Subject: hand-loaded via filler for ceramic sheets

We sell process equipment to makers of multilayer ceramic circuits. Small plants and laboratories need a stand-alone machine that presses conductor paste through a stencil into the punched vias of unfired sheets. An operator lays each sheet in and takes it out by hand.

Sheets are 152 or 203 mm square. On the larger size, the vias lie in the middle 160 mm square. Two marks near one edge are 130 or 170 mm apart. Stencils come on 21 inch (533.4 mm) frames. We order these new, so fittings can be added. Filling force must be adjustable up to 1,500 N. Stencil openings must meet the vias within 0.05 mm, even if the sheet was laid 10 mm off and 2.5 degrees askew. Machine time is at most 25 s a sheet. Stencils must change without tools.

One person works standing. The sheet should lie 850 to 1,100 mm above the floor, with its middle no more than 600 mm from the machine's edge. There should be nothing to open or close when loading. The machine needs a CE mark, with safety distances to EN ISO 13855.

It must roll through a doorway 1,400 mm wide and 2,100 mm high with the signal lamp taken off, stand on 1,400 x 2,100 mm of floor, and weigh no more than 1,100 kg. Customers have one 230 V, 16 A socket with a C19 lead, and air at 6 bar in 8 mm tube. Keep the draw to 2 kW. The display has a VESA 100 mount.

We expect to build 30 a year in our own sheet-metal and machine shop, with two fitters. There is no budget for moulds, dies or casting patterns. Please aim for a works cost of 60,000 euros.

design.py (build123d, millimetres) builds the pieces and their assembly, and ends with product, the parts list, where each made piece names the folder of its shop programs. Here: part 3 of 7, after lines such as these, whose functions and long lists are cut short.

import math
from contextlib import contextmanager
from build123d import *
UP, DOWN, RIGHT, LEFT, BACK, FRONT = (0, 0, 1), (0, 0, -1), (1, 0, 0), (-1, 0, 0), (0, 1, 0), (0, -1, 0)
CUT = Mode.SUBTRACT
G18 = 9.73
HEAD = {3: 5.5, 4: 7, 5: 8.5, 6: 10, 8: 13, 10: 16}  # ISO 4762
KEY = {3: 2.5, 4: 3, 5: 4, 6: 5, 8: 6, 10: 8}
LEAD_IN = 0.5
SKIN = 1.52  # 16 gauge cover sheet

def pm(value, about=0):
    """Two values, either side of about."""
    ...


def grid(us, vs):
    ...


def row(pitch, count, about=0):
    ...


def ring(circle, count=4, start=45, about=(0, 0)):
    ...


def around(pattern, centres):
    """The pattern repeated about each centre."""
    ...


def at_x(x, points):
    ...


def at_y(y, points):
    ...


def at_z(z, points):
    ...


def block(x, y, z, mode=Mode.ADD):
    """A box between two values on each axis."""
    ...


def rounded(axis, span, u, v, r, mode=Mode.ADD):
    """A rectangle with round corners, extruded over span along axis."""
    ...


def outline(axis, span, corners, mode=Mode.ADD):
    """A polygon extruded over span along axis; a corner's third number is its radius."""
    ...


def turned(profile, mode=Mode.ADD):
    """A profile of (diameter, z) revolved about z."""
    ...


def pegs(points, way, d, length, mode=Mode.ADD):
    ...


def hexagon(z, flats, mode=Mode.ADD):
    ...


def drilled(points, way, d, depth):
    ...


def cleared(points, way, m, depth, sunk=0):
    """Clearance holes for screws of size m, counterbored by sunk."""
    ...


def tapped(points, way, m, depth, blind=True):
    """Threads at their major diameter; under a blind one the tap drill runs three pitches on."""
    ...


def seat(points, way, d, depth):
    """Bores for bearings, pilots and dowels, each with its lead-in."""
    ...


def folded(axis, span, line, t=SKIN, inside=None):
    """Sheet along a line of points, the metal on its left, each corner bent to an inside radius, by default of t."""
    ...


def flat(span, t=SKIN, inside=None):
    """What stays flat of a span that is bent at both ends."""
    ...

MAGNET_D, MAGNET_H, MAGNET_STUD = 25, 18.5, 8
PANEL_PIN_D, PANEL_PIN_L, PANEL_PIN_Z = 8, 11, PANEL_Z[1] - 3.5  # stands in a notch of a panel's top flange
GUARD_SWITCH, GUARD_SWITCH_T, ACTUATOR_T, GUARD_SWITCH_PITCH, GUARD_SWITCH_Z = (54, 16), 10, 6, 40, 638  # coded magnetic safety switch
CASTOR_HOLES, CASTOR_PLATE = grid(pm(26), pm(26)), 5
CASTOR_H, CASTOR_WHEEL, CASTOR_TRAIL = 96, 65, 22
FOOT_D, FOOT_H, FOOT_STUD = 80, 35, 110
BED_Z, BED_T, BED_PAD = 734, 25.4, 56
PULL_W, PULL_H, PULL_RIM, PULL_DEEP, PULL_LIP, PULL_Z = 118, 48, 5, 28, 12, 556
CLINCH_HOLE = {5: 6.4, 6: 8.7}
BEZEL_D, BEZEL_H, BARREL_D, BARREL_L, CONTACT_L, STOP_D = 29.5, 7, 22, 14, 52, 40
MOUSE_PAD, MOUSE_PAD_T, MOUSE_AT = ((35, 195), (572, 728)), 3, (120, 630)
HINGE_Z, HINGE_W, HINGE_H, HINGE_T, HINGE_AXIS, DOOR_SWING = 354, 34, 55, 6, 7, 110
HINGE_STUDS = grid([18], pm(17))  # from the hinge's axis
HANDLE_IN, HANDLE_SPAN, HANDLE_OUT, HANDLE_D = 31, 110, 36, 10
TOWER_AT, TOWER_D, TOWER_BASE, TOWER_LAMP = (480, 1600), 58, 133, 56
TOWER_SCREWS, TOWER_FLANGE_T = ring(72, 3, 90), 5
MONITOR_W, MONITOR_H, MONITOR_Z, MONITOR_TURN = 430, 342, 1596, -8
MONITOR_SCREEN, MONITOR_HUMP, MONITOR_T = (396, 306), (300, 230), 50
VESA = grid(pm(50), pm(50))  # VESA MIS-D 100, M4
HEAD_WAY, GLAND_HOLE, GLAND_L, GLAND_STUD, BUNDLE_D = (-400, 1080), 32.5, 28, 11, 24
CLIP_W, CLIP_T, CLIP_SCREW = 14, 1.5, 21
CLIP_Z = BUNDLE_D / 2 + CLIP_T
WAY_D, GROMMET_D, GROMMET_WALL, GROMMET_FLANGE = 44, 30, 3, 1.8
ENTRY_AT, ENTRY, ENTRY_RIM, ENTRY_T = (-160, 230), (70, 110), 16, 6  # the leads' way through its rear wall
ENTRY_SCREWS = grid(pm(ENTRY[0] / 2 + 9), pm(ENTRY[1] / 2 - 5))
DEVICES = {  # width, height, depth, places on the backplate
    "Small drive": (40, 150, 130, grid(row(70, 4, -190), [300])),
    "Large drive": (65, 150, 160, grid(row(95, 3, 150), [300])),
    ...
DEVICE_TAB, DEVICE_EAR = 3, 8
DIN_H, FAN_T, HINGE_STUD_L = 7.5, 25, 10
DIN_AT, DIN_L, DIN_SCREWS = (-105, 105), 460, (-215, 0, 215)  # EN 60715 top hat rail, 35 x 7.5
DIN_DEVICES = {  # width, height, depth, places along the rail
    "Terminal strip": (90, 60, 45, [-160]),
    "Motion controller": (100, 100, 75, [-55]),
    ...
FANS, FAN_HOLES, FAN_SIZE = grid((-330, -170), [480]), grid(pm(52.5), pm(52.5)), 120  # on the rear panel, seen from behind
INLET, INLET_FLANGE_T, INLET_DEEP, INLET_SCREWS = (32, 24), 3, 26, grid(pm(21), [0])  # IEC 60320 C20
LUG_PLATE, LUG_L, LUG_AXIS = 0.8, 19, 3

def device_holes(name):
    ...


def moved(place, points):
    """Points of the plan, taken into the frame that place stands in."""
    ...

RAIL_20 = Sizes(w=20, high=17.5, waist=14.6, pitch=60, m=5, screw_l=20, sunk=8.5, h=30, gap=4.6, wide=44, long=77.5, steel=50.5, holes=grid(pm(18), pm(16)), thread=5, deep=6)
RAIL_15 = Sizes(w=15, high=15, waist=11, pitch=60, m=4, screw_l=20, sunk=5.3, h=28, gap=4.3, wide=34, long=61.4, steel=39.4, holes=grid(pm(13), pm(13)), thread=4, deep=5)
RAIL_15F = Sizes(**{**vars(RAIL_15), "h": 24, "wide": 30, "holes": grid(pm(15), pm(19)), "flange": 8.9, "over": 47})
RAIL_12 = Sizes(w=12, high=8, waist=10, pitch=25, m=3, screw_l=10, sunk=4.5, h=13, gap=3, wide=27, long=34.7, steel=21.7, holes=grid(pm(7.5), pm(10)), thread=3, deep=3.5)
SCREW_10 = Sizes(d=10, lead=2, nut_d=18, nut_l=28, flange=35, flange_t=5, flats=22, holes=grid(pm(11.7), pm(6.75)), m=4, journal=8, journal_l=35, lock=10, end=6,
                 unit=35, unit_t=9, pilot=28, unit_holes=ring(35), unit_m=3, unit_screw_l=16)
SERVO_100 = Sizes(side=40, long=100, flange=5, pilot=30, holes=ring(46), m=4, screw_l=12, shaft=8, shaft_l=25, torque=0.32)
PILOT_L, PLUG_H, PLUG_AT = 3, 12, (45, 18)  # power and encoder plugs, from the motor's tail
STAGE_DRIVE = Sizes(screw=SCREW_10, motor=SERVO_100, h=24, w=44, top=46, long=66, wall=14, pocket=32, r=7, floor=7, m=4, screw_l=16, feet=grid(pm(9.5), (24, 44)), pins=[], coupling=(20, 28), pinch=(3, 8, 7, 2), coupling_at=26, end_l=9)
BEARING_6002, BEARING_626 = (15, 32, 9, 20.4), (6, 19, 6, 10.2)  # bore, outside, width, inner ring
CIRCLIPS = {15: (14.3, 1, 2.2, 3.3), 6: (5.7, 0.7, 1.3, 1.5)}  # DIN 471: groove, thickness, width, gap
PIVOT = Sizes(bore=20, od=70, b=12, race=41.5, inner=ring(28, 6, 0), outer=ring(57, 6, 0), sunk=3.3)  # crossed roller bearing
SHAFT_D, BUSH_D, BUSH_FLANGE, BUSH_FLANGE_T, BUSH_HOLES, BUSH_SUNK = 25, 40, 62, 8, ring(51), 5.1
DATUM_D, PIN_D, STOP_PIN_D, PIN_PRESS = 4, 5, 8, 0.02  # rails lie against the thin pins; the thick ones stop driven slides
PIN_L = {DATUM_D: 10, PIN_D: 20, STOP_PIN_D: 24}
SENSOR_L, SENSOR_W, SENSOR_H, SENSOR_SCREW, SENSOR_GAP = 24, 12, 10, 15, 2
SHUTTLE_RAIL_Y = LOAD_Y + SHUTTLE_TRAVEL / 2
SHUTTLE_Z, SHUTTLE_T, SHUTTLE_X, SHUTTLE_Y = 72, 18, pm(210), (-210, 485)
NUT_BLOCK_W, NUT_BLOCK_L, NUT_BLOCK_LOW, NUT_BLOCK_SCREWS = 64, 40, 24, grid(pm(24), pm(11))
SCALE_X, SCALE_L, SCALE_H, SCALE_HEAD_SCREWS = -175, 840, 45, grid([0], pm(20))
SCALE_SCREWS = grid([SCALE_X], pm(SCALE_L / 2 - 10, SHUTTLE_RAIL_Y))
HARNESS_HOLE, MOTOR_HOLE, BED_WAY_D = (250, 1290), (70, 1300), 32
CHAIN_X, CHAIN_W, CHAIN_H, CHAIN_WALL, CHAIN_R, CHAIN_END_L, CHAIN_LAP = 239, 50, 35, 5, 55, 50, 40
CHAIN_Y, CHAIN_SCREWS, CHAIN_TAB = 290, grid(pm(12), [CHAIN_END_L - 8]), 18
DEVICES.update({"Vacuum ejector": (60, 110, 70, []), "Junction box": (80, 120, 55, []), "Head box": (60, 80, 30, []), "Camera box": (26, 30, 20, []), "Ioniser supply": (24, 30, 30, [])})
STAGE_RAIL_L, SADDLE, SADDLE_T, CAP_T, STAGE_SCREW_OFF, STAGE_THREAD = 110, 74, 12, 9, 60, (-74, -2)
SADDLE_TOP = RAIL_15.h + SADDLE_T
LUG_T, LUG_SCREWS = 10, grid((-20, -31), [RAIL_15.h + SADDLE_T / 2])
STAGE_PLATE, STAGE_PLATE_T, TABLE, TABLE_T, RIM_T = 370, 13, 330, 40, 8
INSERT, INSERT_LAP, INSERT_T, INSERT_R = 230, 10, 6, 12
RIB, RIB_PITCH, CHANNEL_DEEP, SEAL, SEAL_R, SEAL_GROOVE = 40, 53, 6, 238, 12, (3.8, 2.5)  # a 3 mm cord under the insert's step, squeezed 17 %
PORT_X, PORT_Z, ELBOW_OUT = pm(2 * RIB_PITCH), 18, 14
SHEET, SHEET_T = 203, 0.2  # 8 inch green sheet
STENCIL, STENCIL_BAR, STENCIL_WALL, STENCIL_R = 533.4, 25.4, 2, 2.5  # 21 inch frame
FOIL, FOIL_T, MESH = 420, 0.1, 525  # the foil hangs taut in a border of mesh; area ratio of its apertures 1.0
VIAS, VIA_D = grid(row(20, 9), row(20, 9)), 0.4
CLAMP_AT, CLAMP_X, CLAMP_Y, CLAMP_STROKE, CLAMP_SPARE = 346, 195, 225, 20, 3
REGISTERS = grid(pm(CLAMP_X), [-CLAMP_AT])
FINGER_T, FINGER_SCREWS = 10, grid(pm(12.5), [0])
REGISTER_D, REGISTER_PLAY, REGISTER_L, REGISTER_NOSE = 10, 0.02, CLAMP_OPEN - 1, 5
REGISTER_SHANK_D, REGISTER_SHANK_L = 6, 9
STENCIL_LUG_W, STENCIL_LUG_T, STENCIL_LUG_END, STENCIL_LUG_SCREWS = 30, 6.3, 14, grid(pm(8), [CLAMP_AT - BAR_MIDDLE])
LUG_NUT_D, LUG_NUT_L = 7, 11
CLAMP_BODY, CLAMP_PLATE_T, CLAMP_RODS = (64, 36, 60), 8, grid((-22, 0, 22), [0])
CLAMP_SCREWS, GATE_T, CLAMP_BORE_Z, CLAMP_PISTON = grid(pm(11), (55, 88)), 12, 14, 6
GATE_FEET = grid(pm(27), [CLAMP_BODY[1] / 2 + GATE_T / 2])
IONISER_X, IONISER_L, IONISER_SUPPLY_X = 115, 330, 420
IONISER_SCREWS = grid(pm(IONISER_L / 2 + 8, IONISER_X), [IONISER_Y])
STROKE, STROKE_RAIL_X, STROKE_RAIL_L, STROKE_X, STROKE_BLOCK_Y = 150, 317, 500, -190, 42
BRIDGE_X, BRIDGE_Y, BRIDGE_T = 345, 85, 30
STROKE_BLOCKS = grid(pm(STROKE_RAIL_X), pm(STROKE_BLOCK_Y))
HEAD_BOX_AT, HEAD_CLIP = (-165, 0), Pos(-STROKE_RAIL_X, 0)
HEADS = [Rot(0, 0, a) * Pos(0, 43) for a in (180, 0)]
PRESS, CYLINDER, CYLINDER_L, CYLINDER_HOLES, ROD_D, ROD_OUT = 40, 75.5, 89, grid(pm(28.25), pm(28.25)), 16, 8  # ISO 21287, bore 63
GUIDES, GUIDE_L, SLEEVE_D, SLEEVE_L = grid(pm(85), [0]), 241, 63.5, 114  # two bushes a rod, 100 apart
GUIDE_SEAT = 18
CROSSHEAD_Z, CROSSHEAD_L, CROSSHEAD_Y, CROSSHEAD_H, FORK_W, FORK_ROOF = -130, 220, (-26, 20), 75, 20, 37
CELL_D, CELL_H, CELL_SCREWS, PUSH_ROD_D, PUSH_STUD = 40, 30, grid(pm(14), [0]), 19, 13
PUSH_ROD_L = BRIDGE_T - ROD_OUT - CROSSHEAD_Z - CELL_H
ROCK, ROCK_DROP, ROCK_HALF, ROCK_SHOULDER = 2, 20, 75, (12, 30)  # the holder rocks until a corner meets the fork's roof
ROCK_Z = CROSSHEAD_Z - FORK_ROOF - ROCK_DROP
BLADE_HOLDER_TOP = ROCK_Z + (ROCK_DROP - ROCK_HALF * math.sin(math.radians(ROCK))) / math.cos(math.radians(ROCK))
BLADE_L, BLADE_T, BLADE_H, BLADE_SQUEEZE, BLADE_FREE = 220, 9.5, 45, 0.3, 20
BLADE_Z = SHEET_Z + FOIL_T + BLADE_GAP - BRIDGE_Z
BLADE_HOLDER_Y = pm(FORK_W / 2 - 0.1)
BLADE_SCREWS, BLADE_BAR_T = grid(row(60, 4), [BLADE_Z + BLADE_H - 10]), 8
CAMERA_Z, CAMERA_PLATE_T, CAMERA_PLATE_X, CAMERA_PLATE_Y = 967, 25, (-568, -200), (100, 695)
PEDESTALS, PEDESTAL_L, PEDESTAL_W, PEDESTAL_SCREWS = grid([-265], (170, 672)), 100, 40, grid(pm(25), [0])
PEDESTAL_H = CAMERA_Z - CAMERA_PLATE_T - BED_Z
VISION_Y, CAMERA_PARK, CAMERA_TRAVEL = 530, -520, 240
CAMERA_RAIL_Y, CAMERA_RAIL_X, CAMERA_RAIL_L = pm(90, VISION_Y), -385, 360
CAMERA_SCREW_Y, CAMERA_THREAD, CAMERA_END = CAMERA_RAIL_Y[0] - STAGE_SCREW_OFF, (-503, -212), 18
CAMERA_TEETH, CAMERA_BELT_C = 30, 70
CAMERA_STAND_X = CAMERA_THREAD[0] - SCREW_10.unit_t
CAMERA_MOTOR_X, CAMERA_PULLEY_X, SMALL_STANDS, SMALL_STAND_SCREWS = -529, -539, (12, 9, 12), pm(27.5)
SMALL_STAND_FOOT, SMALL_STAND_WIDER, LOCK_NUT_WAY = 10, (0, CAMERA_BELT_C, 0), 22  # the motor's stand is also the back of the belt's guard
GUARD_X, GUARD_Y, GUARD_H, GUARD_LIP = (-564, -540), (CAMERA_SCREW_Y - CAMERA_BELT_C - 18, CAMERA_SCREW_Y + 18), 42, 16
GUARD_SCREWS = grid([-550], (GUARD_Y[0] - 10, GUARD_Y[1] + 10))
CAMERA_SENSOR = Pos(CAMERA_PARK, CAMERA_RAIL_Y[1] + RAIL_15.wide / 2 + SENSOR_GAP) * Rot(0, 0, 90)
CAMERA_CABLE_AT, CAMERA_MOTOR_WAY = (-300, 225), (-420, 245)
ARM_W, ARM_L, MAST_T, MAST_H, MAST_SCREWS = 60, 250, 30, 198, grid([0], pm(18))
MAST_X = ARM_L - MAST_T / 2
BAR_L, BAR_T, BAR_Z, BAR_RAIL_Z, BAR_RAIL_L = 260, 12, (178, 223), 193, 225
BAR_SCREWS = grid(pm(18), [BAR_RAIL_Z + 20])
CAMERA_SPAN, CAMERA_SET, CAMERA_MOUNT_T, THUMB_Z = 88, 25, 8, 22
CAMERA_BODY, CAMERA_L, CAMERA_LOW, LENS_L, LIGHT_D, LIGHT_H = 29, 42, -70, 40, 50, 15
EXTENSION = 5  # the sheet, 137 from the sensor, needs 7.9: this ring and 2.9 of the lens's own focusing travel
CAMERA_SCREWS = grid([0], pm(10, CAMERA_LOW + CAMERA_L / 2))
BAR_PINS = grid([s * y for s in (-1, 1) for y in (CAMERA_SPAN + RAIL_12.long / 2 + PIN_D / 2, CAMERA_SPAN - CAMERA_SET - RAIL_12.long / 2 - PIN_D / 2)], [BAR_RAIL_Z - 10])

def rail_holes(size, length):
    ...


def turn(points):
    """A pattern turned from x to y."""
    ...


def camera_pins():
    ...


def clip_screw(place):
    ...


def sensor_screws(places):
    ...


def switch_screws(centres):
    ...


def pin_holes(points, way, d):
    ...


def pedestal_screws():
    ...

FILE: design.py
def make_stencil_bar(lugs=False):
    half = STENCIL / 2
    with BuildPart() as bar:
        for wall, mode in ((0, Mode.ADD), (STENCIL_WALL, CUT)):
            rounded("x", pm(half), (wall - half, STENCIL_BAR - wall - half), (wall, STENCIL_BAR - wall), STENCIL_R - wall, mode)
        outline("z", (0, STENCIL_BAR), [(-half - 1, -half - 1), (half + 1, -half - 1), (0, 0)], Mode.INTERSECT)
        if lugs:
            drilled(at_z(STENCIL_BAR, around(STENCIL_LUG_SCREWS, REGISTERS)), DOWN, LUG_NUT_D, STENCIL_WALL)
    return bar.part


def make_stencil_front_bar():
    return make_stencil_bar(lugs=True)


def make_stencil_lug():  # cranked from the front bar's top down to the holder
    bar, t, half = CLAMP_AT - STENCIL / 2, STENCIL_LUG_T, STENCIL_LUG_W / 2
    with BuildPart() as lug:
        block(pm(half), (-STENCIL_LUG_END, bar - 3), (-t, 0))
        block(pm(half), (bar - 15, bar + STENCIL_BAR - 2), (0, t))
        seat([(0, 0, 0)], DOWN, REGISTER_D, t)
        cleared(at_z(t, STENCIL_LUG_SCREWS), DOWN, 5, t)
        drilled(at_z(0, STENCIL_LUG_SCREWS), UP, 10.2, 1)  # room for the rivet nuts' heads
    return lug.part


def make_clamp_gate():
    face = CLAMP_BODY[1] / 2
    with BuildPart() as gate:
        outline("y", (face, face + GATE_T), [(-36, 0), (-19, 0), (-19, 32, 5), (19, 32, 5), (19, 0), (36, 0), (36, 102, 2), (-36, 102, 2)])
        cleared(at_y(face, CLAMP_SCREWS), BACK, 5, GATE_T)
        tapped(at_z(0, GATE_FEET), UP, 6, 14)
    return gate.part


def make_clamp_finger():
    with BuildPart() as finger:
        rounded("z", (0, FINGER_T), pm(24), pm(11), 4)
        seat([(0, 0, 0)], UP, REGISTER_SHANK_D - PIN_PRESS, FINGER_T)
        cleared(at_z(0, FINGER_SCREWS), UP, 5, FINGER_T, 5.5)
    return finger.part


# ---------------------------------------------------------------- bridge and filling heads
def make_bridge():
    with BuildPart() as bridge:
        block(pm(BRIDGE_X), pm(BRIDGE_Y), (0, BRIDGE_T))
        cleared(at_z(BRIDGE_T, around(turn(RAIL_20.holes), STROKE_BLOCKS)), DOWN, 5, BRIDGE_T, 10)
        cleared(at_z(BRIDGE_T, around(NUT_BLOCK_SCREWS, [(STROKE_X, 0)])), DOWN, 6, BRIDGE_T, 9)
        tapped(at_z(BRIDGE_T, around(device_holes("Head box"), [HEAD_BOX_AT]) + clip_screw(HEAD_CLIP)), DOWN, 4, 10)
        for head in HEADS:
            drilled(at_z(BRIDGE_T, moved(head, [(0, 0)])), DOWN, PUSH_ROD_D + 4, BRIDGE_T)
            cleared(at_z(BRIDGE_T, moved(head, CYLINDER_HOLES)), DOWN, 8, BRIDGE_T)
            seat(at_z(BRIDGE_T, moved(head, GUIDES)), DOWN, BUSH_D, BRIDGE_T)
            cleared(at_z(BRIDGE_T, moved(head, around(BUSH_HOLES, GUIDES))), DOWN, 5, BRIDGE_T)
    return bridge.part


def make_guide_sleeve():
    mouth = BUSH_D + 2 * LEAD_IN
    with BuildPart() as sleeve:
        turned([(mouth, 0), (SLEEVE_D - 1, 0), (SLEEVE_D, 0.5), (SLEEVE_D, SLEEVE_L - 0.5), (SLEEVE_D - 1, SLEEVE_L), (mouth, SLEEVE_L), (BUSH_D, SLEEVE_L - LEAD_IN), (BUSH_D, LEAD_IN)])
        tapped(at_z(0, BUSH_HOLES), UP, 5, 11)
        tapped(at_z(SLEEVE_L, BUSH_HOLES), DOWN, 5, 11)
    return sleeve.part


def make_push_rod():
    top = PUSH_ROD_L + PUSH_STUD
    with BuildPart() as rod:
        turned([(0, 0), (PUSH_ROD_D - 1, 0), (PUSH_ROD_D, 0.5), (PUSH_ROD_D, PUSH_ROD_L - 0.5), (PUSH_ROD_D - 1, PUSH_ROD_L), (7.8, PUSH_ROD_L), (7.8, PUSH_ROD_L + 3),
                (10, PUSH_ROD_L + 3), (10, top - 1), (8, top), (0, top)])
        tapped([(0, 0, 0)], UP, 10, 16)
        drilled([(0, -PUSH_ROD_D / 2, PUSH_ROD_L / 2)], BACK, 6.5, PUSH_ROD_D)  # for a tommy bar
    return rod.part


def make_crosshead():  # a fork that carries the holder's pin on both sides
    (inner, outer), pin_z = CROSSHEAD_Y, ROCK_Z - CROSSHEAD_Z
    with BuildPart() as crosshead:
        block(pm(CROSSHEAD_L / 2), CROSSHEAD_Y, (-CROSSHEAD_H, 0))
        block(pm(CROSSHEAD_L / 2), pm(FORK_W / 2), (-CROSSHEAD_H, -FORK_ROOF), CUT)
        seat(at_z(0, GUIDES), DOWN, SHAFT_D, GUIDE_SEAT)
        cleared(at_z(-FORK_ROOF, GUIDES), UP, 8, FORK_ROOF, 9)
        cleared(at_z(-FORK_ROOF, CELL_SCREWS), UP, 5, FORK_ROOF, 5.5)
        seat([(0, outer, pin_z)], FRONT, ROCK_SHOULDER[0], outer)
        tapped([(0, inner, pin_z)], BACK, 10, -inner, blind=False)
    return crosshead.part


def make_blade_holder():
    (face, back), low = BLADE_HOLDER_Y, BLADE_Z + BLADE_FREE
    half = [(BLADE_L / 2, low), (BLADE_L / 2, ROCK_Z - 25, 5), (ROCK_HALF, BLADE_HOLDER_TOP)]
    with BuildPart() as holder:
        outline("y", BLADE_HOLDER_Y, half + [(-x, *rest) for x, *rest in half[::-1]])
        block(pm(BLADE_L), (face, face + BLADE_T - BLADE_SQUEEZE), (low, BLADE_Z + BLADE_H), CUT)
        seat([(0, face, ROCK_Z)], BACK, ROCK_SHOULDER[0], back - face)
        cleared(at_y(face, BLADE_SCREWS), BACK, 6, back - face)
    return holder.part


def make_blade_bar():
    face = BLADE_HOLDER_Y[0]
    with BuildPart() as bar:
        rounded("y", (face - BLADE_BAR_T, face), pm(BLADE_L / 2), (BLADE_Z + BLADE_FREE, BLADE_Z + BLADE_H + 12), 2)
        tapped(at_y(face, BLADE_SCREWS), FRONT, 6, BLADE_BAR_T, blind=False)
    return bar.part


def make_blade():  # bevelled at 45 degrees on both sides
    tip = BLADE_T / 2
    with BuildPart() as blade:
        outline("x", pm(BLADE_L / 2), [(tip, 0), (BLADE_T, tip), (BLADE_T, BLADE_H), (0, BLADE_H), (0, tip)])
        cleared([(x, 0, z - BLADE_Z) for x, z in BLADE_SCREWS], BACK, 6, BLADE_T)
    return blade.part


# ---------------------------------------------------------------- camera unit
def make_pedestal():
    with BuildPart() as pedestal:
        block(pm(PEDESTAL_L / 2), pm(PEDESTAL_W / 2), (0, PEDESTAL_H))
        tapped(at_z(0, PEDESTAL_SCREWS), UP, 8, 18)
        tapped(at_z(PEDESTAL_H, PEDESTAL_SCREWS), DOWN, 8, 18)
    return pedestal.part


def camera_stands():
    """Support unit, motor and floating bearing: each stand's face and the middle of its bore."""
    return [Pos(CAMERA_STAND_X, CAMERA_SCREW_Y), Pos(CAMERA_MOTOR_X, CAMERA_SCREW_Y - CAMERA_BELT_C), Pos(CAMERA_THREAD[1] + SMALL_STANDS[2], CAMERA_SCREW_Y)]


def small_stand_screws(k):
    return grid([-SMALL_STANDS[k] / 2], (SMALL_STAND_SCREWS[0], SMALL_STAND_SCREWS[1] + SMALL_STAND_WIDER[k]))


def camera_rail_screws():
    return grid([CAMERA_RAIL_X + x for x in rail_holes(RAIL_15, CAMERA_RAIL_L)], CAMERA_RAIL_Y)


def make_camera_plate():
    with BuildPart() as plate:
        rounded("z", (-CAMERA_PLATE_T, 0), CAMERA_PLATE_X, CAMERA_PLATE_Y, 5)
        cleared(at_z(0, pedestal_screws()), DOWN, 8, CAMERA_PLATE_T, 9)
        tapped(at_z(0, camera_rail_screws() + GUARD_SCREWS), DOWN, 4, 12)
        for k, stand in enumerate(camera_stands()):
            tapped(at_z(0, moved(stand, small_stand_screws(k))), DOWN, 4, 12)
        pin_holes(at_z(0, camera_pins()), DOWN, STOP_PIN_D)
        tapped(at_z(0, sensor_screws([CAMERA_SENSOR])), DOWN, 3, 8)
        drilled(at_z(0, [CAMERA_CABLE_AT, CAMERA_MOTOR_WAY]), DOWN, 22, CAMERA_PLATE_T)
    return plate.part


def make_small_stand(k, bore, holes=(), m=0):
    axis, foot, top, t, more = [(0, STAGE_DRIVE.h)], SMALL_STAND_FOOT, STAGE_DRIVE.top, SMALL_STANDS[k], SMALL_STAND_WIDER[k]
    with BuildPart() as stand:
        outline("x", (-t, 0), [(-32, 0), (32 + more, 0), (32 + more, foot), (21 + more, foot, 2.5), (21 + more, top, 3), (-21, top, 3), (-21, foot, 2.5), (-32, foot)])
        if more:
            rounded("x", (-t, 0), pm(LOCK_NUT_WAY / 2, more), pm(STAGE_DRIVE.h + LOCK_NUT_WAY / 2), 8, CUT)
        seat(at_x(0, axis), LEFT, bore, t)
        if holes:
            tapped(at_x(0, around(holes, axis)), LEFT, m, t, blind=False)
        drilled(at_z(0, small_stand_screws(k)), UP, 5.2, foot)  # the play aligns the screw and tightens the belt
    return stand.part


def make_camera_screw_stand():
    return make_small_stand(0, SCREW_10.pilot, SCREW_10.unit_holes, 3)


def make_camera_motor_stand():
    return make_small_stand(1, SERVO_100.pilot, SERVO_100.holes, 4)


def make_camera_end_stand():
    return make_small_stand(2, BEARING_626[1])


def make_belt_guard():
    (end, mouth), (near, far) = GUARD_X, GUARD_Y
    with BuildPart() as guard:
        folded("x", (end + 2 * SKIN, mouth), [(far + GUARD_LIP, SKIN), (far, SKIN), (far, GUARD_H), (near, GUARD_H), (near, SKIN), (near - GUARD_LIP, SKIN)])
        folded("y", flat(GUARD_Y), [(mouth, GUARD_H), (end, GUARD_H), (end, 2 * SKIN)])
        cleared(at_z(0, GUARD_SCREWS), UP, 4, SKIN)
    return guard.part


def camera_blocks():
    return grid([0], [y - VISION_Y for y in CAMERA_RAIL_Y])


def make_camera_arm():
    x, y, arm = SADDLE / 2, CAMERA_RAIL_Y[1] - VISION_Y + 20, ARM_W / 2
    with BuildPart() as plate:
        outline("z", (RAIL_15.h, SADDLE_TOP), [(-20, -y - 17), (x, -y - 17), (x, -arm, 20), (ARM_L, -arm), (ARM_L, arm), (x, arm, 20), (x, y, 5), (-20, y, 5)])
        cleared(at_z(SADDLE_TOP, around(RAIL_15.holes, camera_blocks())), DOWN, 4, SADDLE_T, 6.5)
        cleared(at_z(RAIL_15.h, around(MAST_SCREWS, [(MAST_X, 0)])), UP, 6, SADDLE_T, 6.5)
        tapped(at_x(x, around(LUG_SCREWS, [(camera_blocks()[0][1], 0)])), LEFT, 4, 12)
    return plate.part


def make_camera_mast():
    top = SADDLE_TOP + MAST_H
    with BuildPart() as mast:
        block(pm(MAST_T / 2), pm(ARM_W / 2), (SADDLE_TOP, top))
        tapped(at_z(SADDLE_TOP, MAST_SCREWS), UP, 6, 13)
        tapped(at_x(MAST_T / 2, BAR_SCREWS), LEFT, 5, 13)
        tapped(at_z(top, device_holes("Camera box")), DOWN, 4, 9)
    return mast.part


def bar_rail_screws():
    return grid(rail_holes(RAIL_12, BAR_RAIL_L), [BAR_RAIL_Z])


def make_camera_bar():
    with BuildPart() as bar:
        rounded("x", (0, BAR_T), pm(BAR_L / 2), BAR_Z, 3)
        cleared(at_x(BAR_T, BAR_SCREWS), LEFT, 5, BAR_T, 5.5)
        tapped(at_x(BAR_T, bar_rail_screws()), LEFT, 3, BAR_T, blind=False)
        pin_holes(at_x(BAR_T, BAR_PINS), LEFT, PIN_D)
    return bar.part


def make_camera_mount():
    with BuildPart() as mount:
        rounded("x", (0, CAMERA_MOUNT_T), pm(17), (CAMERA_LOW, THUMB_Z + 8), 3)
        cleared(at_x(CAMERA_MOUNT_T, RAIL_12.holes), LEFT, 3, CAMERA_MOUNT_T, 3)
        cleared(at_x(CAMERA_MOUNT_T, CAMERA_SCREWS), LEFT, 3, CAMERA_MOUNT_T)
        tapped([(CAMERA_MOUNT_T, 0, THUMB_Z)], LEFT, 4, CAMERA_MOUNT_T, blind=False)
    return mount.part


# ---------------------------------------------------------------- bought: fasteners
def shank(m, length):
    return [(0, -length), (0.8 * m, -length), (m, 0.1 * m - length), (m, 0)]


def make_cap_screw(m, length):  # ISO 4762
    with BuildPart() as screw:
        turned(shank(m, length) + [(HEAD[m], 0), (HEAD[m], 0.9 * m), (0.9 * HEAD[m], m), (0, m)])
        hexagon((0.45 * m, m), KEY[m], CUT)
    return screw.part


def make_button_screw(m, length):  # ISO 7380
    head, high = (10.5, 3.3) if m == 6 else (1.9 * m, 0.55 * m)
    with BuildPart() as screw:
        turned(shank(m, length) + [(head, 0), (head, 0.15 * high), (0.9 * head, 0.4 * high), (0.4 * head, high), (0, high)])
        hexagon((0.3 * high, high), 0.6 * m, CUT)
    return screw.part


def make_set_screw(m, length):  # ISO 4026
    with BuildPart() as screw:
        turned(shank(m, length) + [(0, 0)])
        hexagon((-m / 2, 0), m / 2, CUT)
    return screw.part


def make_thumb_screw():  # DIN 464
    with BuildPart() as screw:
        turned(shank(4, 25) + [(8, 0), (8, 6), (16, 6), (16, 9.5), (0, 9.5)])
        drilled(at_z(6, ring(16.6, 20, 0)), UP, 1.4, 3.5)
    return screw.part


def make_shoulder_screw():  # ISO 7379
    d, length = ROCK_SHOULDER[0] - 0.04, ROCK_SHOULDER[1]
    with BuildPart() as screw:
        turned(shank(10, 16) + [(d, 0), (d, length), (18, length), (18, length + 8), (0, length + 8)])
        hexagon((length + 3, length + 8), 6, CUT)
    return screw.part


def make_nut(m, flats, high, flange=0):
    with BuildPart() as nut:
        hexagon((0, high), flats)
        if flange:
            turned([(0, 0), (flange, 0), (flange, 1), (flats, 1.8), (0, 1.8)])
        drilled([(0, 0, 0)], UP, m, high)
    return nut.part


def make_clinch_nut(m, body, high):
    with BuildPart() as nut:
        turned([(m, -0.9), (CLINCH_HOLE[m], -0.9), (CLINCH_HOLE[m], 0), (body, 0), (body, high), (m, high)])
    return nut.part


def make_dowel(d):  # ISO 2338
    with BuildPart() as dowel:
        turned([(0, 0), (0.8 * d, 0), (d, 0.1 * d), (d, PIN_L[d] - 0.1 * d), (0.8 * d, PIN_L[d]), (0, PIN_L[d])])
    return dowel.part


def make_washer(bore, outside, t):
    with BuildPart() as washer:
        turned([(bore, 0), (outside, 0), (outside, t), (bore, t)])
    return washer.part


def make_earth_stud():
    with BuildPart() as stud:
        turned([(0, 0), (4, 0), (4, 7.5), (3.1, 8), (0, 8)])
    return stud.part


def make_circlip(shaft):  # DIN 471
    groove, t, wide, gap = CIRCLIPS[shaft]
    with BuildPart() as circlip:
        turned([(groove, 0), (groove + 2 * wide, 0), (groove + 2 * wide, t), (groove, t)])
        block(pm(gap / 2), (0, -shaft), (0, t), CUT)
    return circlip.part


def make_standoff(m, flats, high):
    with BuildPart() as standoff:
        hexagon((0, high), flats)
        turned(shank(m, 2 * m - 1) + [(0, 0)])
        drilled([(0, 0, high)], DOWN, m, 2 * m + 1)
    return standoff.part


# ---------------------------------------------------------------- bought: fittings of the body
def make_foot():
    with BuildPart() as foot:
        turned([(0, 0), (FOOT_D, 0), (FOOT_D, 6), (FOOT_D - 16, 16), (30, FOOT_H - 12), (16, FOOT_H - 12), (16, FOOT_H + FOOT_STUD), (0, FOOT_H + FOOT_STUD)])
        hexagon((FOOT_H - 12, FOOT_H), 24)
    return foot.part


def castor_axle():
    return CASTOR_TRAIL, CASTOR_WHEEL / 2 - CASTOR_H


def make_castor():
    y, z = castor_axle()
    with BuildPart() as castor:
        rounded("z", (-CASTOR_PLATE, 0), pm(36), pm(36), 8)
        cleared(at_z(0, CASTOR_HOLES), DOWN, 8, CASTOR_PLATE)
        pegs([(0, 0, 0)], DOWN, 56, 24)
        for x in pm(17):
            outline("x", pm(2, x), [(-18, -24), (20, -24), (y + 14, z - 12, 8), (y - 12, z - 12, 8)])
        pegs([(-19, y, z)], RIGHT, 10, 38)
    return castor.part


def make_castor_wheel():
    with BuildPart() as wheel:
        turned([(10.1, -14), (CASTOR_WHEEL - 6, -14), (CASTOR_WHEEL, -11), (CASTOR_WHEEL, 11), (CASTOR_WHEEL - 6, 14), (10.1, 14)])
    return wheel.part


def make_pot(high=MAGNET_H):
    """Pot magnet on an M5 stud."""
    with BuildPart() as pot:
        turned(shank(5, MAGNET_STUD) + [(MAGNET_D, 0), (MAGNET_D, high - 2), (MAGNET_D - 4, high), (0, high)])
    return pot.part

def make_door_switch():
    with BuildPart() as switch:
        rounded("z", (0, GUARD_SWITCH_T), *[pm(size / 2) for size in GUARD_SWITCH], 2)
        cleared(at_z(GUARD_SWITCH_T, switch_screws([(0, 0)])), DOWN, 4, GUARD_SWITCH_T, 4.5)
    return switch.part


def make_switch_actuator():
    with BuildPart() as actuator:
        rounded("z", (0, ACTUATOR_T), *[pm(size / 2) for size in GUARD_SWITCH], 2)
    return actuator.part


def make_panel_pin():
    with BuildPart() as pin:
        turned(shank(5, MAGNET_STUD) + [(PANEL_PIN_D, 0), (PANEL_PIN_D, PANEL_PIN_L - 2), (PANEL_PIN_D - 2, PANEL_PIN_L), (0, PANEL_PIN_L)])
        hexagon((PANEL_PIN_L - 3, PANEL_PIN_L), 3, CUT)
    return pin.part


def make_pull():
    w, h = PULL_W / 2 - PULL_RIM - 0.1, PULL_H / 2 - PULL_RIM - 0.1
    with BuildPart() as pull_cup:
        rounded("y", (-2, 0), pm(PULL_W / 2), pm(PULL_H / 2), 4)
        rounded("y", (0, PULL_DEEP), pm(w), pm(h), 2.5)
        for s in (-1, 1):  # barbs
            outline("x", pm(20), [(SKIN + 0.05, s * h), (SKIN + 0.05, s * (h + 0.6)), (SKIN + 5, s * h)])
        rounded("y", (-2, PULL_DEEP - 1.5), pm(w - 1.5), pm(h - 1.5), 2, CUT)
        block(pm(w - 1), (-2, 0.5), (h - 1.5 - PULL_LIP, h - 1))  # the fingers hook behind this lip
    return pull_cup.part


def hinge_leaf(side):
    block((side * 7, side * HINGE_W), (-HINGE_T, 0), pm(HINGE_H / 2))
    pegs(at_y(0, [(side * u, v) for u, v in HINGE_STUDS]), BACK, 5, HINGE_STUD_L)


def make_fixed_leaf():
    swing = Pos(0, -HINGE_AXIS) * Rot(0, 0, -DOOR_SWING)
    with BuildPart() as leaf:
        hinge_leaf(-1)
        pegs([(0, -HINGE_AXIS, -HINGE_H / 2)], UP, 6, HINGE_H)
        for z in ((-HINGE_H / 2, -10.1), (10.1, HINGE_H / 2)):
            pegs([(0, -HINGE_AXIS, z[0])], UP, 13, z[1] - z[0])
            block((-7, 0), (-HINGE_T, -1), z)
            outline("z", z, moved(swing, [(0, -4), (10, -3), (10, HINGE_AXIS - HINGE_T), (0, HINGE_AXIS - HINGE_T)]))  # the open door's stop
    return leaf.part


def make_door_leaf():
    with BuildPart() as leaf:
        hinge_leaf(1)
        block((0, 7), (-HINGE_T, -1), pm(10))
        pegs([(0, -HINGE_AXIS, -10)], UP, 13, 20)
        drilled([(0, -HINGE_AXIS, -10)], UP, 6.1, 20)
    return leaf.part


def make_handle():
    out, half = HANDLE_D / 2 - HANDLE_OUT, HANDLE_SPAN / 2
    with BuildPart() as handle:
        with BuildLine() as path:
            FilletPolyline((0, 0, -half), (0, out, -half), (0, out, half), (0, 0, half), radius=14)
        with BuildSketch(Plane(origin=(0, 0, -half), z_dir=FRONT)):
            Circle(HANDLE_D / 2)
        sweep(path=path.line)
        drilled(at_y(0, grid([0], pm(half))), FRONT, 5, 11)
    return handle.part


def barrel():
    turned([(0, 0), (BARREL_D, 0), (BARREL_D, -BARREL_L), (0, -BARREL_L)])


def make_bezel():
    with BuildPart() as bezel:
        turned([(BARREL_D, BEZEL_H), (BEZEL_D - 3, BEZEL_H), (BEZEL_D, BEZEL_H - 2), (BEZEL_D, 0), (0, 0), (0, 2), (BARREL_D, 2)])
        barrel()
    return bezel.part


def make_button_cap(high):
    with BuildPart() as cap:
        turned([(0, 2), (BARREL_D, 2), (BARREL_D, high - 1), (BARREL_D - 2, high), (0, high)])
    return cap.part


def make_mushroom():
    with BuildPart() as cap:
        turned([(0, 2), (BARREL_D, 2), (BARREL_D, 12), (28, 14), (30, 26), (STOP_D, 28), (STOP_D, 35), (STOP_D - 10, 38), (0, 39)])
    return cap.part


def make_power_bezel():
    with BuildPart() as bezel:
        rounded("z", (0, 12), pm(20), pm(36), 19.5)
        rounded("z", (4, 12), pm(15), pm(31), 14.5, CUT)
        barrel()
    return bezel.part


def make_power_key(span):
    with BuildPart() as key:
        rounded("z", (4, 16), pm(15), pm(31), 14.5)
        block(pm(15), span, (4, 16), Mode.INTERSECT)
    return key.part


def make_isolator_plate():
    with BuildPart() as plate:
        rounded("z", (0, 9), pm(32), pm(32), 5)
        barrel()
    return plate.part


def make_isolator_knob():
    with BuildPart() as knob:
        pegs([(0, 0, 9)], UP, 48, 6)
        rounded("z", (15, 32), pm(6), pm(24), 5)
    return knob.part


def make_contact_block():
    with BuildPart() as contacts:
        turned([(0, -18), (29, -18), (29, -SKIN), (BARREL_D, -SKIN), (BARREL_D, -BARREL_L - 1), (0, -BARREL_L - 1)])
        rounded("z", (-CONTACT_L, -18), pm(15), pm(20), 2)
    return contacts.part


def make_mouse_pad():
    with BuildPart() as pad:
        rounded("z", (0, MOUSE_PAD_T), *MOUSE_PAD, 12)
    return pad.part


def make_mouse():
    with BuildPart() as mouse:
        for z, x, long, wide in ((0, 0, 52, 29), (12, 1, 54, 31), (26, 6, 42, 25), (35, 11, 16, 10)):
            with BuildSketch(Plane.XY.offset(z)):
                with Locations((x, 0)):
                    Ellipse(long, wide)
        loft()
    return mouse.part


def make_tower_base():
    with BuildPart() as base:
        turned([(12, 0), (88, 0), (88, TOWER_FLANGE_T), (TOWER_D, TOWER_FLANGE_T), (TOWER_D, TOWER_BASE), (0, TOWER_BASE), (0, 40), (12, 40)])
        cleared(at_z(0, TOWER_SCREWS), UP, 5, TOWER_FLANGE_T)
    return base.part


def make_tower_lamp(high=TOWER_LAMP):
    with BuildPart() as lamp:
        turned([(0, 0), (TOWER_D - 3, 0), (TOWER_D, 2), (TOWER_D, high - 2), (TOWER_D - 3, high), (0, high)])
    return lamp.part


def make_monitor():
    with BuildPart() as monitor:
        rounded("z", (0, MONITOR_T / 2), *[pm(size / 2) for size in MONITOR_HUMP], 25)
        rounded("z", (MONITOR_T / 2, MONITOR_T), pm(MONITOR_W / 2), pm(MONITOR_H / 2), 5)
        block(*[pm(size / 2 + 1.5) for size in MONITOR_SCREEN], (MONITOR_T - 5, MONITOR_T), CUT)
        drilled(at_z(0, VESA), UP, 4, 9)
        pegs(at_z(MONITOR_T, grid(row(14, 5), [9 - MONITOR_H / 2])), UP, 6, 0.8)
    return monitor.part


def make_screen():
    with BuildPart() as screen:
        block(*[pm(size / 2) for size in MONITOR_SCREEN], (MONITOR_T - 5, MONITOR_T - 2))
    return screen.part


def make_grommet(hole, panel):
    flange, bore = hole + 2 * GROMMET_WALL, hole - 2 * GROMMET_WALL
    with BuildPart() as grommet:
        turned([(bore, GROMMET_FLANGE), (flange - 2, GROMMET_FLANGE), (flange, 0), (hole, 0), (hole, -panel), (hole + 4, -panel), (hole - 1, -panel - GROMMET_FLANGE), (bore, -panel - GROMMET_FLANGE)])
    return grommet.part


# ---------------------------------------------------------------- bought: electrics and air
def make_gland():
    with BuildPart() as gland:
        hexagon((0, GLAND_L - 8), 36)
        turned([(0, -GLAND_STUD), (32, -GLAND_STUD), (32, 0), (35, GLAND_L - 8), (29, GLAND_L), (0, GLAND_L)])
        drilled([(0, 0, -GLAND_STUD)], UP, BUNDLE_D, GLAND_STUD + GLAND_L)
    return gland.part


def make_cable_entry():
    with BuildPart() as entry:
        rounded("z", (0, ENTRY_T), *[pm(size / 2 + ENTRY_RIM) for size in ENTRY], 5)
        rounded("z", (0, ENTRY_T), *[pm(size / 2 - 2) for size in ENTRY], 5, CUT)
        drilled(at_z(0, ENTRY_SCREWS), UP, 4, ENTRY_T)
    return entry.part


def make_cable_clip():
    with BuildPart() as clip:
        pegs([(-CLIP_W / 2, 0, CLIP_Z)], RIGHT, 2 * CLIP_Z, CLIP_W)
        block(pm(CLIP_W / 2), (0, CLIP_SCREW + 7), (0, 2 * CLIP_T))
        drilled([(-CLIP_W / 2, 0, CLIP_Z)], RIGHT, BUNDLE_D, CLIP_W)
        cleared([(0, CLIP_SCREW, 0)], UP, 4, 2 * CLIP_T)
    return clip.part


def make_chain_end():
    """The last link, and its foot with the comb that the leads are tied to."""
    w, link = CHAIN_W / 2, CHAIN_END_L - CHAIN_TAB
    with BuildPart() as end:
        for x in pm(w - CHAIN_WALL / 2):
            rounded("x", pm(CHAIN_WALL / 2, x), (-CHAIN_H / 2, link), (0, CHAIN_H), CHAIN_H / 2 - 1)
        block(pm(w), (0, CHAIN_END_L), (0, CHAIN_WALL))
        block(pm(w), (2, 14), (CHAIN_H - CHAIN_WALL, CHAIN_H))
        for x in row(8, 5):
            block(pm(1.5, x), (link - 10, link), (0, CHAIN_WALL), CUT)
        cleared(at_z(CHAIN_WALL, CHAIN_SCREWS), DOWN, 4, CHAIN_WALL, 2.5)
    return end.part


def make_cable_bush():
    with BuildPart() as bush:
        turned([(BED_WAY_D - 3, -BED_T), (BED_WAY_D, -BED_T), (BED_WAY_D, 0), (BED_WAY_D + 6, 0), (BED_WAY_D + 6, 2), (BED_WAY_D + 1, 2), (BED_WAY_D - 3, 0)])
    return bush.part


def make_ring_terminal():
    with BuildPart() as terminal:
        rounded("z", (0, LUG_PLATE), (-4.2, 10), pm(4.2), 4)
        pegs([(8, 0, LUG_AXIS)], RIGHT, 5.5, LUG_L - 8)
        drilled([(0, 0, 0)], UP, 4.3, LUG_PLATE)
    return terminal.part


def make_air_inlet():
    with BuildPart() as inlet:
        hexagon((0, 8), 24)
        turned([(0, -14), (20, -14), (20, 0), (16, 0), (16, 18), (0, 18)])
        drilled([(0, 0, -14)], UP, 8, 32)
    return inlet.part


def make_mains_inlet():
    w, h = INLET[0] / 2, INLET[1] / 2
    with BuildPart() as inlet:
        rounded("z", (0, INLET_FLANGE_T), pm(w + 10.5), pm(h + 5), 8)
        rounded("z", (-INLET_DEEP, 0), pm(w), pm(h), 3)
        rounded("z", (-17, INLET_FLANGE_T), pm(w - 1.5), pm(h - 1.5), 3, CUT)
        for x, y in ((-6.5, -4), (6.5, -4), (0, 4)):
            block(pm(2.5, x), pm(1, y), (-17, -2))
        cleared(at_z(0, INLET_SCREWS), UP, 3, INLET_FLANGE_T)
    return inlet.part


def make_device(name):
    """A case on two mounting tabs, with its plug strip and cooling slots."""
    w, h, deep = DEVICES[name][:3]
    with BuildPart() as device:
        rounded("z", (0, deep - 4), pm(w / 2), pm(h / 2), 2)
        block(pm(w / 2 - 3), pm(h / 2 + 2 * DEVICE_EAR - 1), (0, DEVICE_TAB))
        block(pm(w / 2 - 5), (5 - h / 2, 0), (deep - 4, deep))
        for y in row(h / 16, 5, h / 4):
            block(pm(w / 2 - 6), pm(h / 64, y), (deep - 6, deep - 4), CUT)
        cleared(at_z(0, device_holes(name)), UP, 4, DEVICE_TAB)
    return device.part


def make_din_rail():
    half = [(12.5, 0), (12.5, DIN_H - 1), (17.5, DIN_H - 1), (17.5, DIN_H), (11.5, DIN_H), (11.5, 1)]
    with BuildPart() as rail:
        outline("x", pm(DIN_L / 2), half + [(-y, z) for y, z in half[::-1]])
        cleared(at_z(0, grid(DIN_SCREWS, [0])), UP, 4, 1)
    return rail.part


def make_din_device(name):
    w, h, deep = DIN_DEVICES[name][:3]
    with BuildPart() as device:
        block(pm(w / 2), pm(h / 2), (DIN_H, deep - 15))
        block(pm(w / 2), pm(22.5), (deep - 15, deep))
        for s in (-1, 1):  # spring clips
            outline("x", pm(w / 2 - 2), [(s * 17.55, DIN_H), (s * 17.55, DIN_H - 1.05), (s * 17, DIN_H - 1.05), (s * 18, 3), (s * 19, 3), (s * 19, DIN_H)])
        drilled(at_z(deep - 15, grid(row(10, int(w // 11)), pm(h / 2 - 4))), DOWN, 4, 5)  # terminal screws
    return device.part


def make_fan():
    with BuildPart() as fan:
        rounded("z", (0, FAN_T), pm(FAN_SIZE / 2), pm(FAN_SIZE / 2), 6)
        drilled([(0, 0, 0)], UP, FAN_SIZE - 4, FAN_T)
        block(pm(FAN_SIZE / 2), pm(3), (0, 3))
        block(pm(3), pm(FAN_SIZE / 2), (0, 3))
        pegs([(0, 0, 0)], UP, 42, 4)
        cleared(at_z(0, FAN_HOLES), UP, 4, FAN_T)
    return fan.part


def make_impeller():
    with BuildPart() as impeller:
        pegs([(0, 0, 4)], UP, 42, FAN_T - 6)
        with Locations(*[Rot(0, 0, 360 * k / 7) * Pos(36, 0, 13.5) * Rot(40, 0, 0) for k in range(7)]):
            Box(38, 22, 1.5)
    return impeller.part


def make_sensor():
    with BuildPart() as sensor:
        rounded("z", (0, SENSOR_H), (0, SENSOR_L), pm(SENSOR_W / 2), 1)
        cleared([(SENSOR_SCREW, 0, 0)], UP, 3, SENSOR_H)
    return sensor.part


def make_scale():
    with BuildPart() as scale_body:
        block(pm(9), pm(SCALE_L / 2 - 20), (0, SCALE_H))
        block(pm(9), pm(SCALE_L / 2), (0, 10))
        cleared(at_z(0, [(0, y - SHUTTLE_RAIL_Y) for x, y in SCALE_SCREWS]), UP, 4, 10)
    return scale_body.part


def make_scale_head():
    with BuildPart() as head:
        block(pm(9), pm(30), (SCALE_H + 1, SHUTTLE_Z))
        drilled(at_z(SHUTTLE_Z, SCALE_HEAD_SCREWS), DOWN, 4, 10)
    return head.part


def make_ioniser():
    with BuildPart() as bar:
        rounded("x", pm(IONISER_L / 2), pm(10), (0, 20), 3)
        block(pm(IONISER_L / 2 + 15), pm(7), (0, DEVICE_TAB))
        cleared(at_z(0, [(x - IONISER_X, 0) for x, y in IONISER_SCREWS]), UP, 4, DEVICE_TAB)
        drilled(at_y(-10, grid(row(40, 8), [10])), BACK, 7, 3)
    return bar.part


def make_elbow():
    with BuildPart() as elbow:
        turned([(0, -7), (G18, -7), (G18, 0), (11, 0), (11, ELBOW_OUT + 5.5), (0, ELBOW_OUT + 5.5)])
        hexagon((0, 5), 13)
        pegs([(0, 0, ELBOW_OUT)], FRONT, 10, 15)
        drilled([(0, 0, -7)], UP, 5, ELBOW_OUT + 9)
        drilled([(0, 0, ELBOW_OUT)], FRONT, 6, 15)
    return elbow.part


def make_port_plug():
    with BuildPart() as plug:
        turned([(0, -7), (G18, -7), (G18, 0), (14, 0), (14, 2), (13, 3), (0, 3)])
        hexagon((-2, 3), 5, CUT)
    return plug.part


def make_test_point():
    with BuildPart() as point:
        turned([(0, -7), (G18, -7), (G18, 0), (12, 0), (12, 8), (15, 8), (15, 16), (13, 17), (0, 17)])
        hexagon((0, 6), 17)
    return point.part


def make_camera():
    with BuildPart() as camera:
        rounded("z", (0, CAMERA_L), pm(CAMERA_BODY / 2), pm(CAMERA_BODY / 2), 2)
        drilled([(0, 0, 0)], UP, 25.4, 6)  # C-mount
        drilled([(-CAMERA_BODY / 2, y, z - CAMERA_LOW) for y, z in CAMERA_SCREWS], RIGHT, 3, 5)
    return camera.part


def make_extension_ring():
    with BuildPart() as extension:
        turned([(22, 4), (25.4, 4), (25.4, 0), (29, 0), (29, -EXTENSION), (25.4, -EXTENSION), (25.4, -0.6), (22, -0.6)])
    return extension.part


def make_lens():
    with BuildPart() as lens:
        turned([(0, 4), (25.4, 4), (25.4, 0), (28, 0), (28, -12), (26, -13), (26, -20), (28, -21), (28, -LENS_L), (25.5, -LENS_L), (25.5, 5 - LENS_L), (0, 5 - LENS_L)])
    return lens.part


def make_ring_light():
    with BuildPart() as light:
        turned([(22, 4), (25.5, 4), (25.5, 0), (LIGHT_D, 0), (LIGHT_D, -LIGHT_H), (LIGHT_D - 4, -LIGHT_H), (22, -5)])
    return light.part


def make_insert():
    with BuildPart() as insert:
        rounded("z", (-INSERT_T, 0), *[pm(INSERT / 2 + INSERT_LAP)] * 2, INSERT_R)
        rounded("z", (0, RIM_T), *[pm(INSERT / 2)] * 2, INSERT_R)
    return insert.part


def make_seal():
    with BuildPart() as seal:
        with BuildSketch(Plane.XY.offset(1.5), mode=Mode.PRIVATE) as groove:
            RectangleRounded(SEAL, SEAL, SEAL_R)
        with BuildSketch(Plane(origin=(SEAL / 2, 0, 1.5), z_dir=BACK)):
            Circle(1.5)
        sweep(path=groove.wire())
    return seal.part


def make_sheet():
    with BuildPart() as sheet:
        block(pm(SHEET / 2), pm(SHEET / 2), (0, SHEET_T))
    return sheet.part


def make_stencil_foil():
    with BuildPart() as foil:
        rounded("z", (0, FOIL_T), pm(FOIL / 2), pm(FOIL / 2), 5)
        drilled(at_z(0, VIAS), UP, VIA_D, FOIL_T)
    return foil.part


def make_stencil_mesh():
    with BuildPart() as mesh:
        rounded("z", (0, FOIL_T), pm(MESH / 2), pm(MESH / 2), 5)
        rounded("z", (0, FOIL_T), pm(FOIL / 2), pm(FOIL / 2), 5, CUT)
    return mesh.part


def make_register_pin(diamond=False):
    d = REGISTER_D - REGISTER_PLAY
    with BuildPart() as pin:
        turned([(0, -REGISTER_L), (4, -REGISTER_L), (d, REGISTER_NOSE - REGISTER_L), (d, 0), (0, 0)])
        pegs([(0, 0, 0)], UP, REGISTER_SHANK_D, REGISTER_SHANK_L)
        if diamond:  # relieved along the line to the round pin
            for s in (-1, 1):
                outline("z", (-REGISTER_L, 0), [(s * 4.2, 0), (s * 1.5, d / 2), (s * d, d / 2), (s * d, -d / 2), (s * 1.5, -d / 2)], CUT)
    return pin.part


def make_rivet_nut():
    with BuildPart() as nut:
        turned([(5, 0.5), (8, 0.5), (8, 0), (LUG_NUT_D, 0), (LUG_NUT_D, -LUG_NUT_L), (5, -LUG_NUT_L)])
    return nut.part


# ---------------------------------------------------------------- bought: guides and drives
def rail_section(size, play=0):
    side, waist, step = size.w / 2 + play, size.waist / 2 + play, (size.w - size.waist) / 2
    low, high = 0.25 * size.high, 0.8 * size.high
    half = [(side, 0), (side, low), (waist, low + step), (waist, high - step), (side, high), (side, size.high + play)]
    return half + [(-y, z) for y, z in half[::-1]]


def make_rail(size, length, hung=False):
    holes = grid(rail_holes(size, length), [0])
    with BuildPart() as rail:
        outline("x", pm(length / 2), rail_section(size))
        if hung:
            drilled(at_z(0, holes), UP, 5, 8)
        else:
            cleared(at_z(size.high, holes), DOWN, size.m, size.high, size.sunk)
    return rail.part


def make_carriage(size):
    with BuildPart() as carriage:
        block(pm(size.steel / 2), pm(size.wide / 2), (size.gap, size.h))
        block(pm(size.long / 2), pm(size.wide / 2 - 0.4), (size.gap, size.h - 0.6))
        outline("x", pm(size.long / 2), rail_section(size, 0.15), CUT)
        if size is RAIL_15F:
            block(pm(size.steel / 2), pm(size.over / 2), (size.h - size.flange, size.h))
            block(pm(size.long / 2), pm(size.w / 2 + 0.15), (size.high - 1, size.high + 0.15), CUT)
            cleared(at_z(size.h, size.holes), DOWN, size.thread, size.flange)
        else:
            drilled(at_z(size.h, size.holes), DOWN, size.thread, size.deep)
    return carriage.part


def make_ball_screw(size, length, end, bearing=None, flat=0):
    """The shoulder lies on z = 0, the thread below it, the journal and drive end above."""
    top = size.journal_l + end
    tail = [(0, -length)]
    if bearing:  # its k5 seat, and the circlip's groove
        d, face, (groove, t) = bearing[0], -length - bearing[2], CIRCLIPS[bearing[0]][:2]
        tail = [(0, face - 3), (d - 1, face - 3), (d, face - 2.5), (d, face - t - 0.1), (groove, face - t - 0.1), (groove, face), (d + 0.006, face), (d + 0.006, -length)]
    with BuildPart() as screw:
        turned(tail + [(size.d, -length), (size.d, 0), (size.journal, 0), (size.journal, size.journal_l), (size.end, size.journal_l), (size.end, top - 0.5), (size.end - 1, top), (0, top)])
        if flat:
            block((size.end / 2 - flat, size.end), pm(size.end), (size.journal_l + 14, top), CUT)
    return screw.part


def make_ball_nut(size):
    with BuildPart() as nut:
        turned([(0, -size.flange_t), (size.flange, -size.flange_t), (size.flange, 0), (size.nut_d, 0), (size.nut_d, size.nut_l - size.flange_t), (0, size.nut_l - size.flange_t)])
        block(pm(size.flange), pm(size.flats / 2), pm(size.nut_l), Mode.INTERSECT)
        drilled([(0, 0, -size.flange_t)], UP, size.d + 0.4, size.nut_l)
        cleared(at_z(0, size.holes), DOWN, size.m, size.flange_t)
    return nut.part


def make_support_unit(size):
    j, end = size.journal, size.journal_l - size.lock
    with BuildPart() as unit:
        rounded("z", (0, size.unit_t), pm(size.unit / 2), pm(size.unit / 2), 5)
        pegs([(0, 0, size.unit_t)], UP, size.pilot, end - size.unit_t - 0.05)
        drilled([(0, 0, 0)], UP, j + 6.1, end)
        drilled([(0, 0, 0)], UP, j + 10.4, 3.05)
        cleared(at_z(0, size.unit_holes), UP, size.unit_m, size.unit_t)
    return unit.part


def make_support_sleeve(size):
    """Collar, inner rings and lock nut."""
    j, end = size.journal, size.journal_l - size.lock
    with BuildPart() as sleeve:
        turned([(j, 0), (j + 10, 0), (j + 10, 3), (j + 6, 3), (j + 6, end), (j + 10, end), (j + 10, size.journal_l - 2), (j, size.journal_l - 2)])
    return sleeve.part


def make_inner_ring(bearing):
    bore, outside, wide, race = bearing
    with BuildPart() as inner:
        turned([(bore, 0), (race, 0), (race, wide / 2 - 0.5), (race - 1, wide / 2), (race, wide / 2 + 0.5), (race, wide), (bore, wide)])
    return inner.part


def make_outer_ring(bearing):
    bore, outside, wide, race = bearing
    with BuildPart() as outer:
        turned([(outside, 0), (race + 0.1, 0), (race + 0.1, wide / 2 - 0.5), (race - 0.9, wide / 2), (race + 0.1, wide / 2 + 0.5), (race + 0.1, wide), (outside, wide)])
    return outer.part


def make_pivot_inner():
    with BuildPart() as inner:
        add(make_inner_ring((PIVOT.bore, PIVOT.od, PIVOT.b, PIVOT.race)))
        drilled(at_z(0, PIVOT.inner), UP, 3, PIVOT.b)
    return inner.part


def make_pivot_outer():
    with BuildPart() as outer:
        add(make_outer_ring((PIVOT.bore, PIVOT.od, PIVOT.b, PIVOT.race)))
        cleared(at_z(PIVOT.b, PIVOT.outer), DOWN, 3, PIVOT.b, PIVOT.sunk)
    return outer.part


def pinch_seats(pinch, heights):
    return [(pinch[2], -pinch[3], z) for z in heights]


def coupling_heights(drive):
    return 0.2 * drive.coupling[1], 0.8 * drive.coupling[1]


def pinch_holes(pinch, heights):
    m, seats = pinch[0], pinch_seats(pinch, heights)
    drilled(seats, FRONT, HEAD[m] + 0.3, 20)
    cleared(seats, BACK, m, pinch[3])
    drilled(seats, BACK, m, 30)


def make_coupling(drive):
    d, long = drive.coupling
    with BuildPart() as coupling:
        turned([(drive.screw.end, 0), (d, 0), (d, 0.35 * long), (d - 4, 0.35 * long), (d - 4, 0.65 * long), (d, 0.65 * long), (d, long), (drive.motor.shaft, long),
                (drive.motor.shaft, 0.42 * long), (drive.screw.end, 0.42 * long)])
        block((0, d), pm(0.5), (0, long), CUT)
        pinch_holes(drive.pinch, coupling_heights(drive))
    return coupling.part


def make_servo(size):
    half, notch = size.side / 2, size.holes[0][0] - HEAD[size.m] / 2 - 0.5
    with BuildPart() as servo:
        rounded("z", (-size.long, 0), pm(half), pm(half), 3)
        for x, y in grid((-1, 1), (-1, 1)):
            block((x * notch, x * half), (y * notch, y * half), (-size.long, -size.flange), CUT)
        pegs([(0, 0, 0)], UP, size.pilot, PILOT_L)
        for z in PLUG_AT:
            rounded("y", (half, half + PLUG_H), pm(9), pm(8, z - size.long), 3)
        drilled([(0, 0, PILOT_L)], DOWN, size.shaft + 0.1, 20.1 + PILOT_L)
        cleared(at_z(0, size.holes), DOWN, size.m, size.flange)
    return servo.part


def make_servo_shaft(size, flat=0):
    with BuildPart() as shaft:
        turned([(0, -20), (size.shaft, -20), (size.shaft, size.shaft_l - 0.5), (size.shaft - 1, size.shaft_l), (0, size.shaft_l)])
        if flat:
            block((size.shaft / 2 - flat, size.shaft), pm(size.shaft), (6, size.shaft_l), CUT)
    return shaft.part


def pitch_radius(belt, teeth):
    return teeth * belt.pitch / (2 * math.pi)


def pulley_length(belt):
    return belt.face + 2 * belt.rim + belt.hub_l
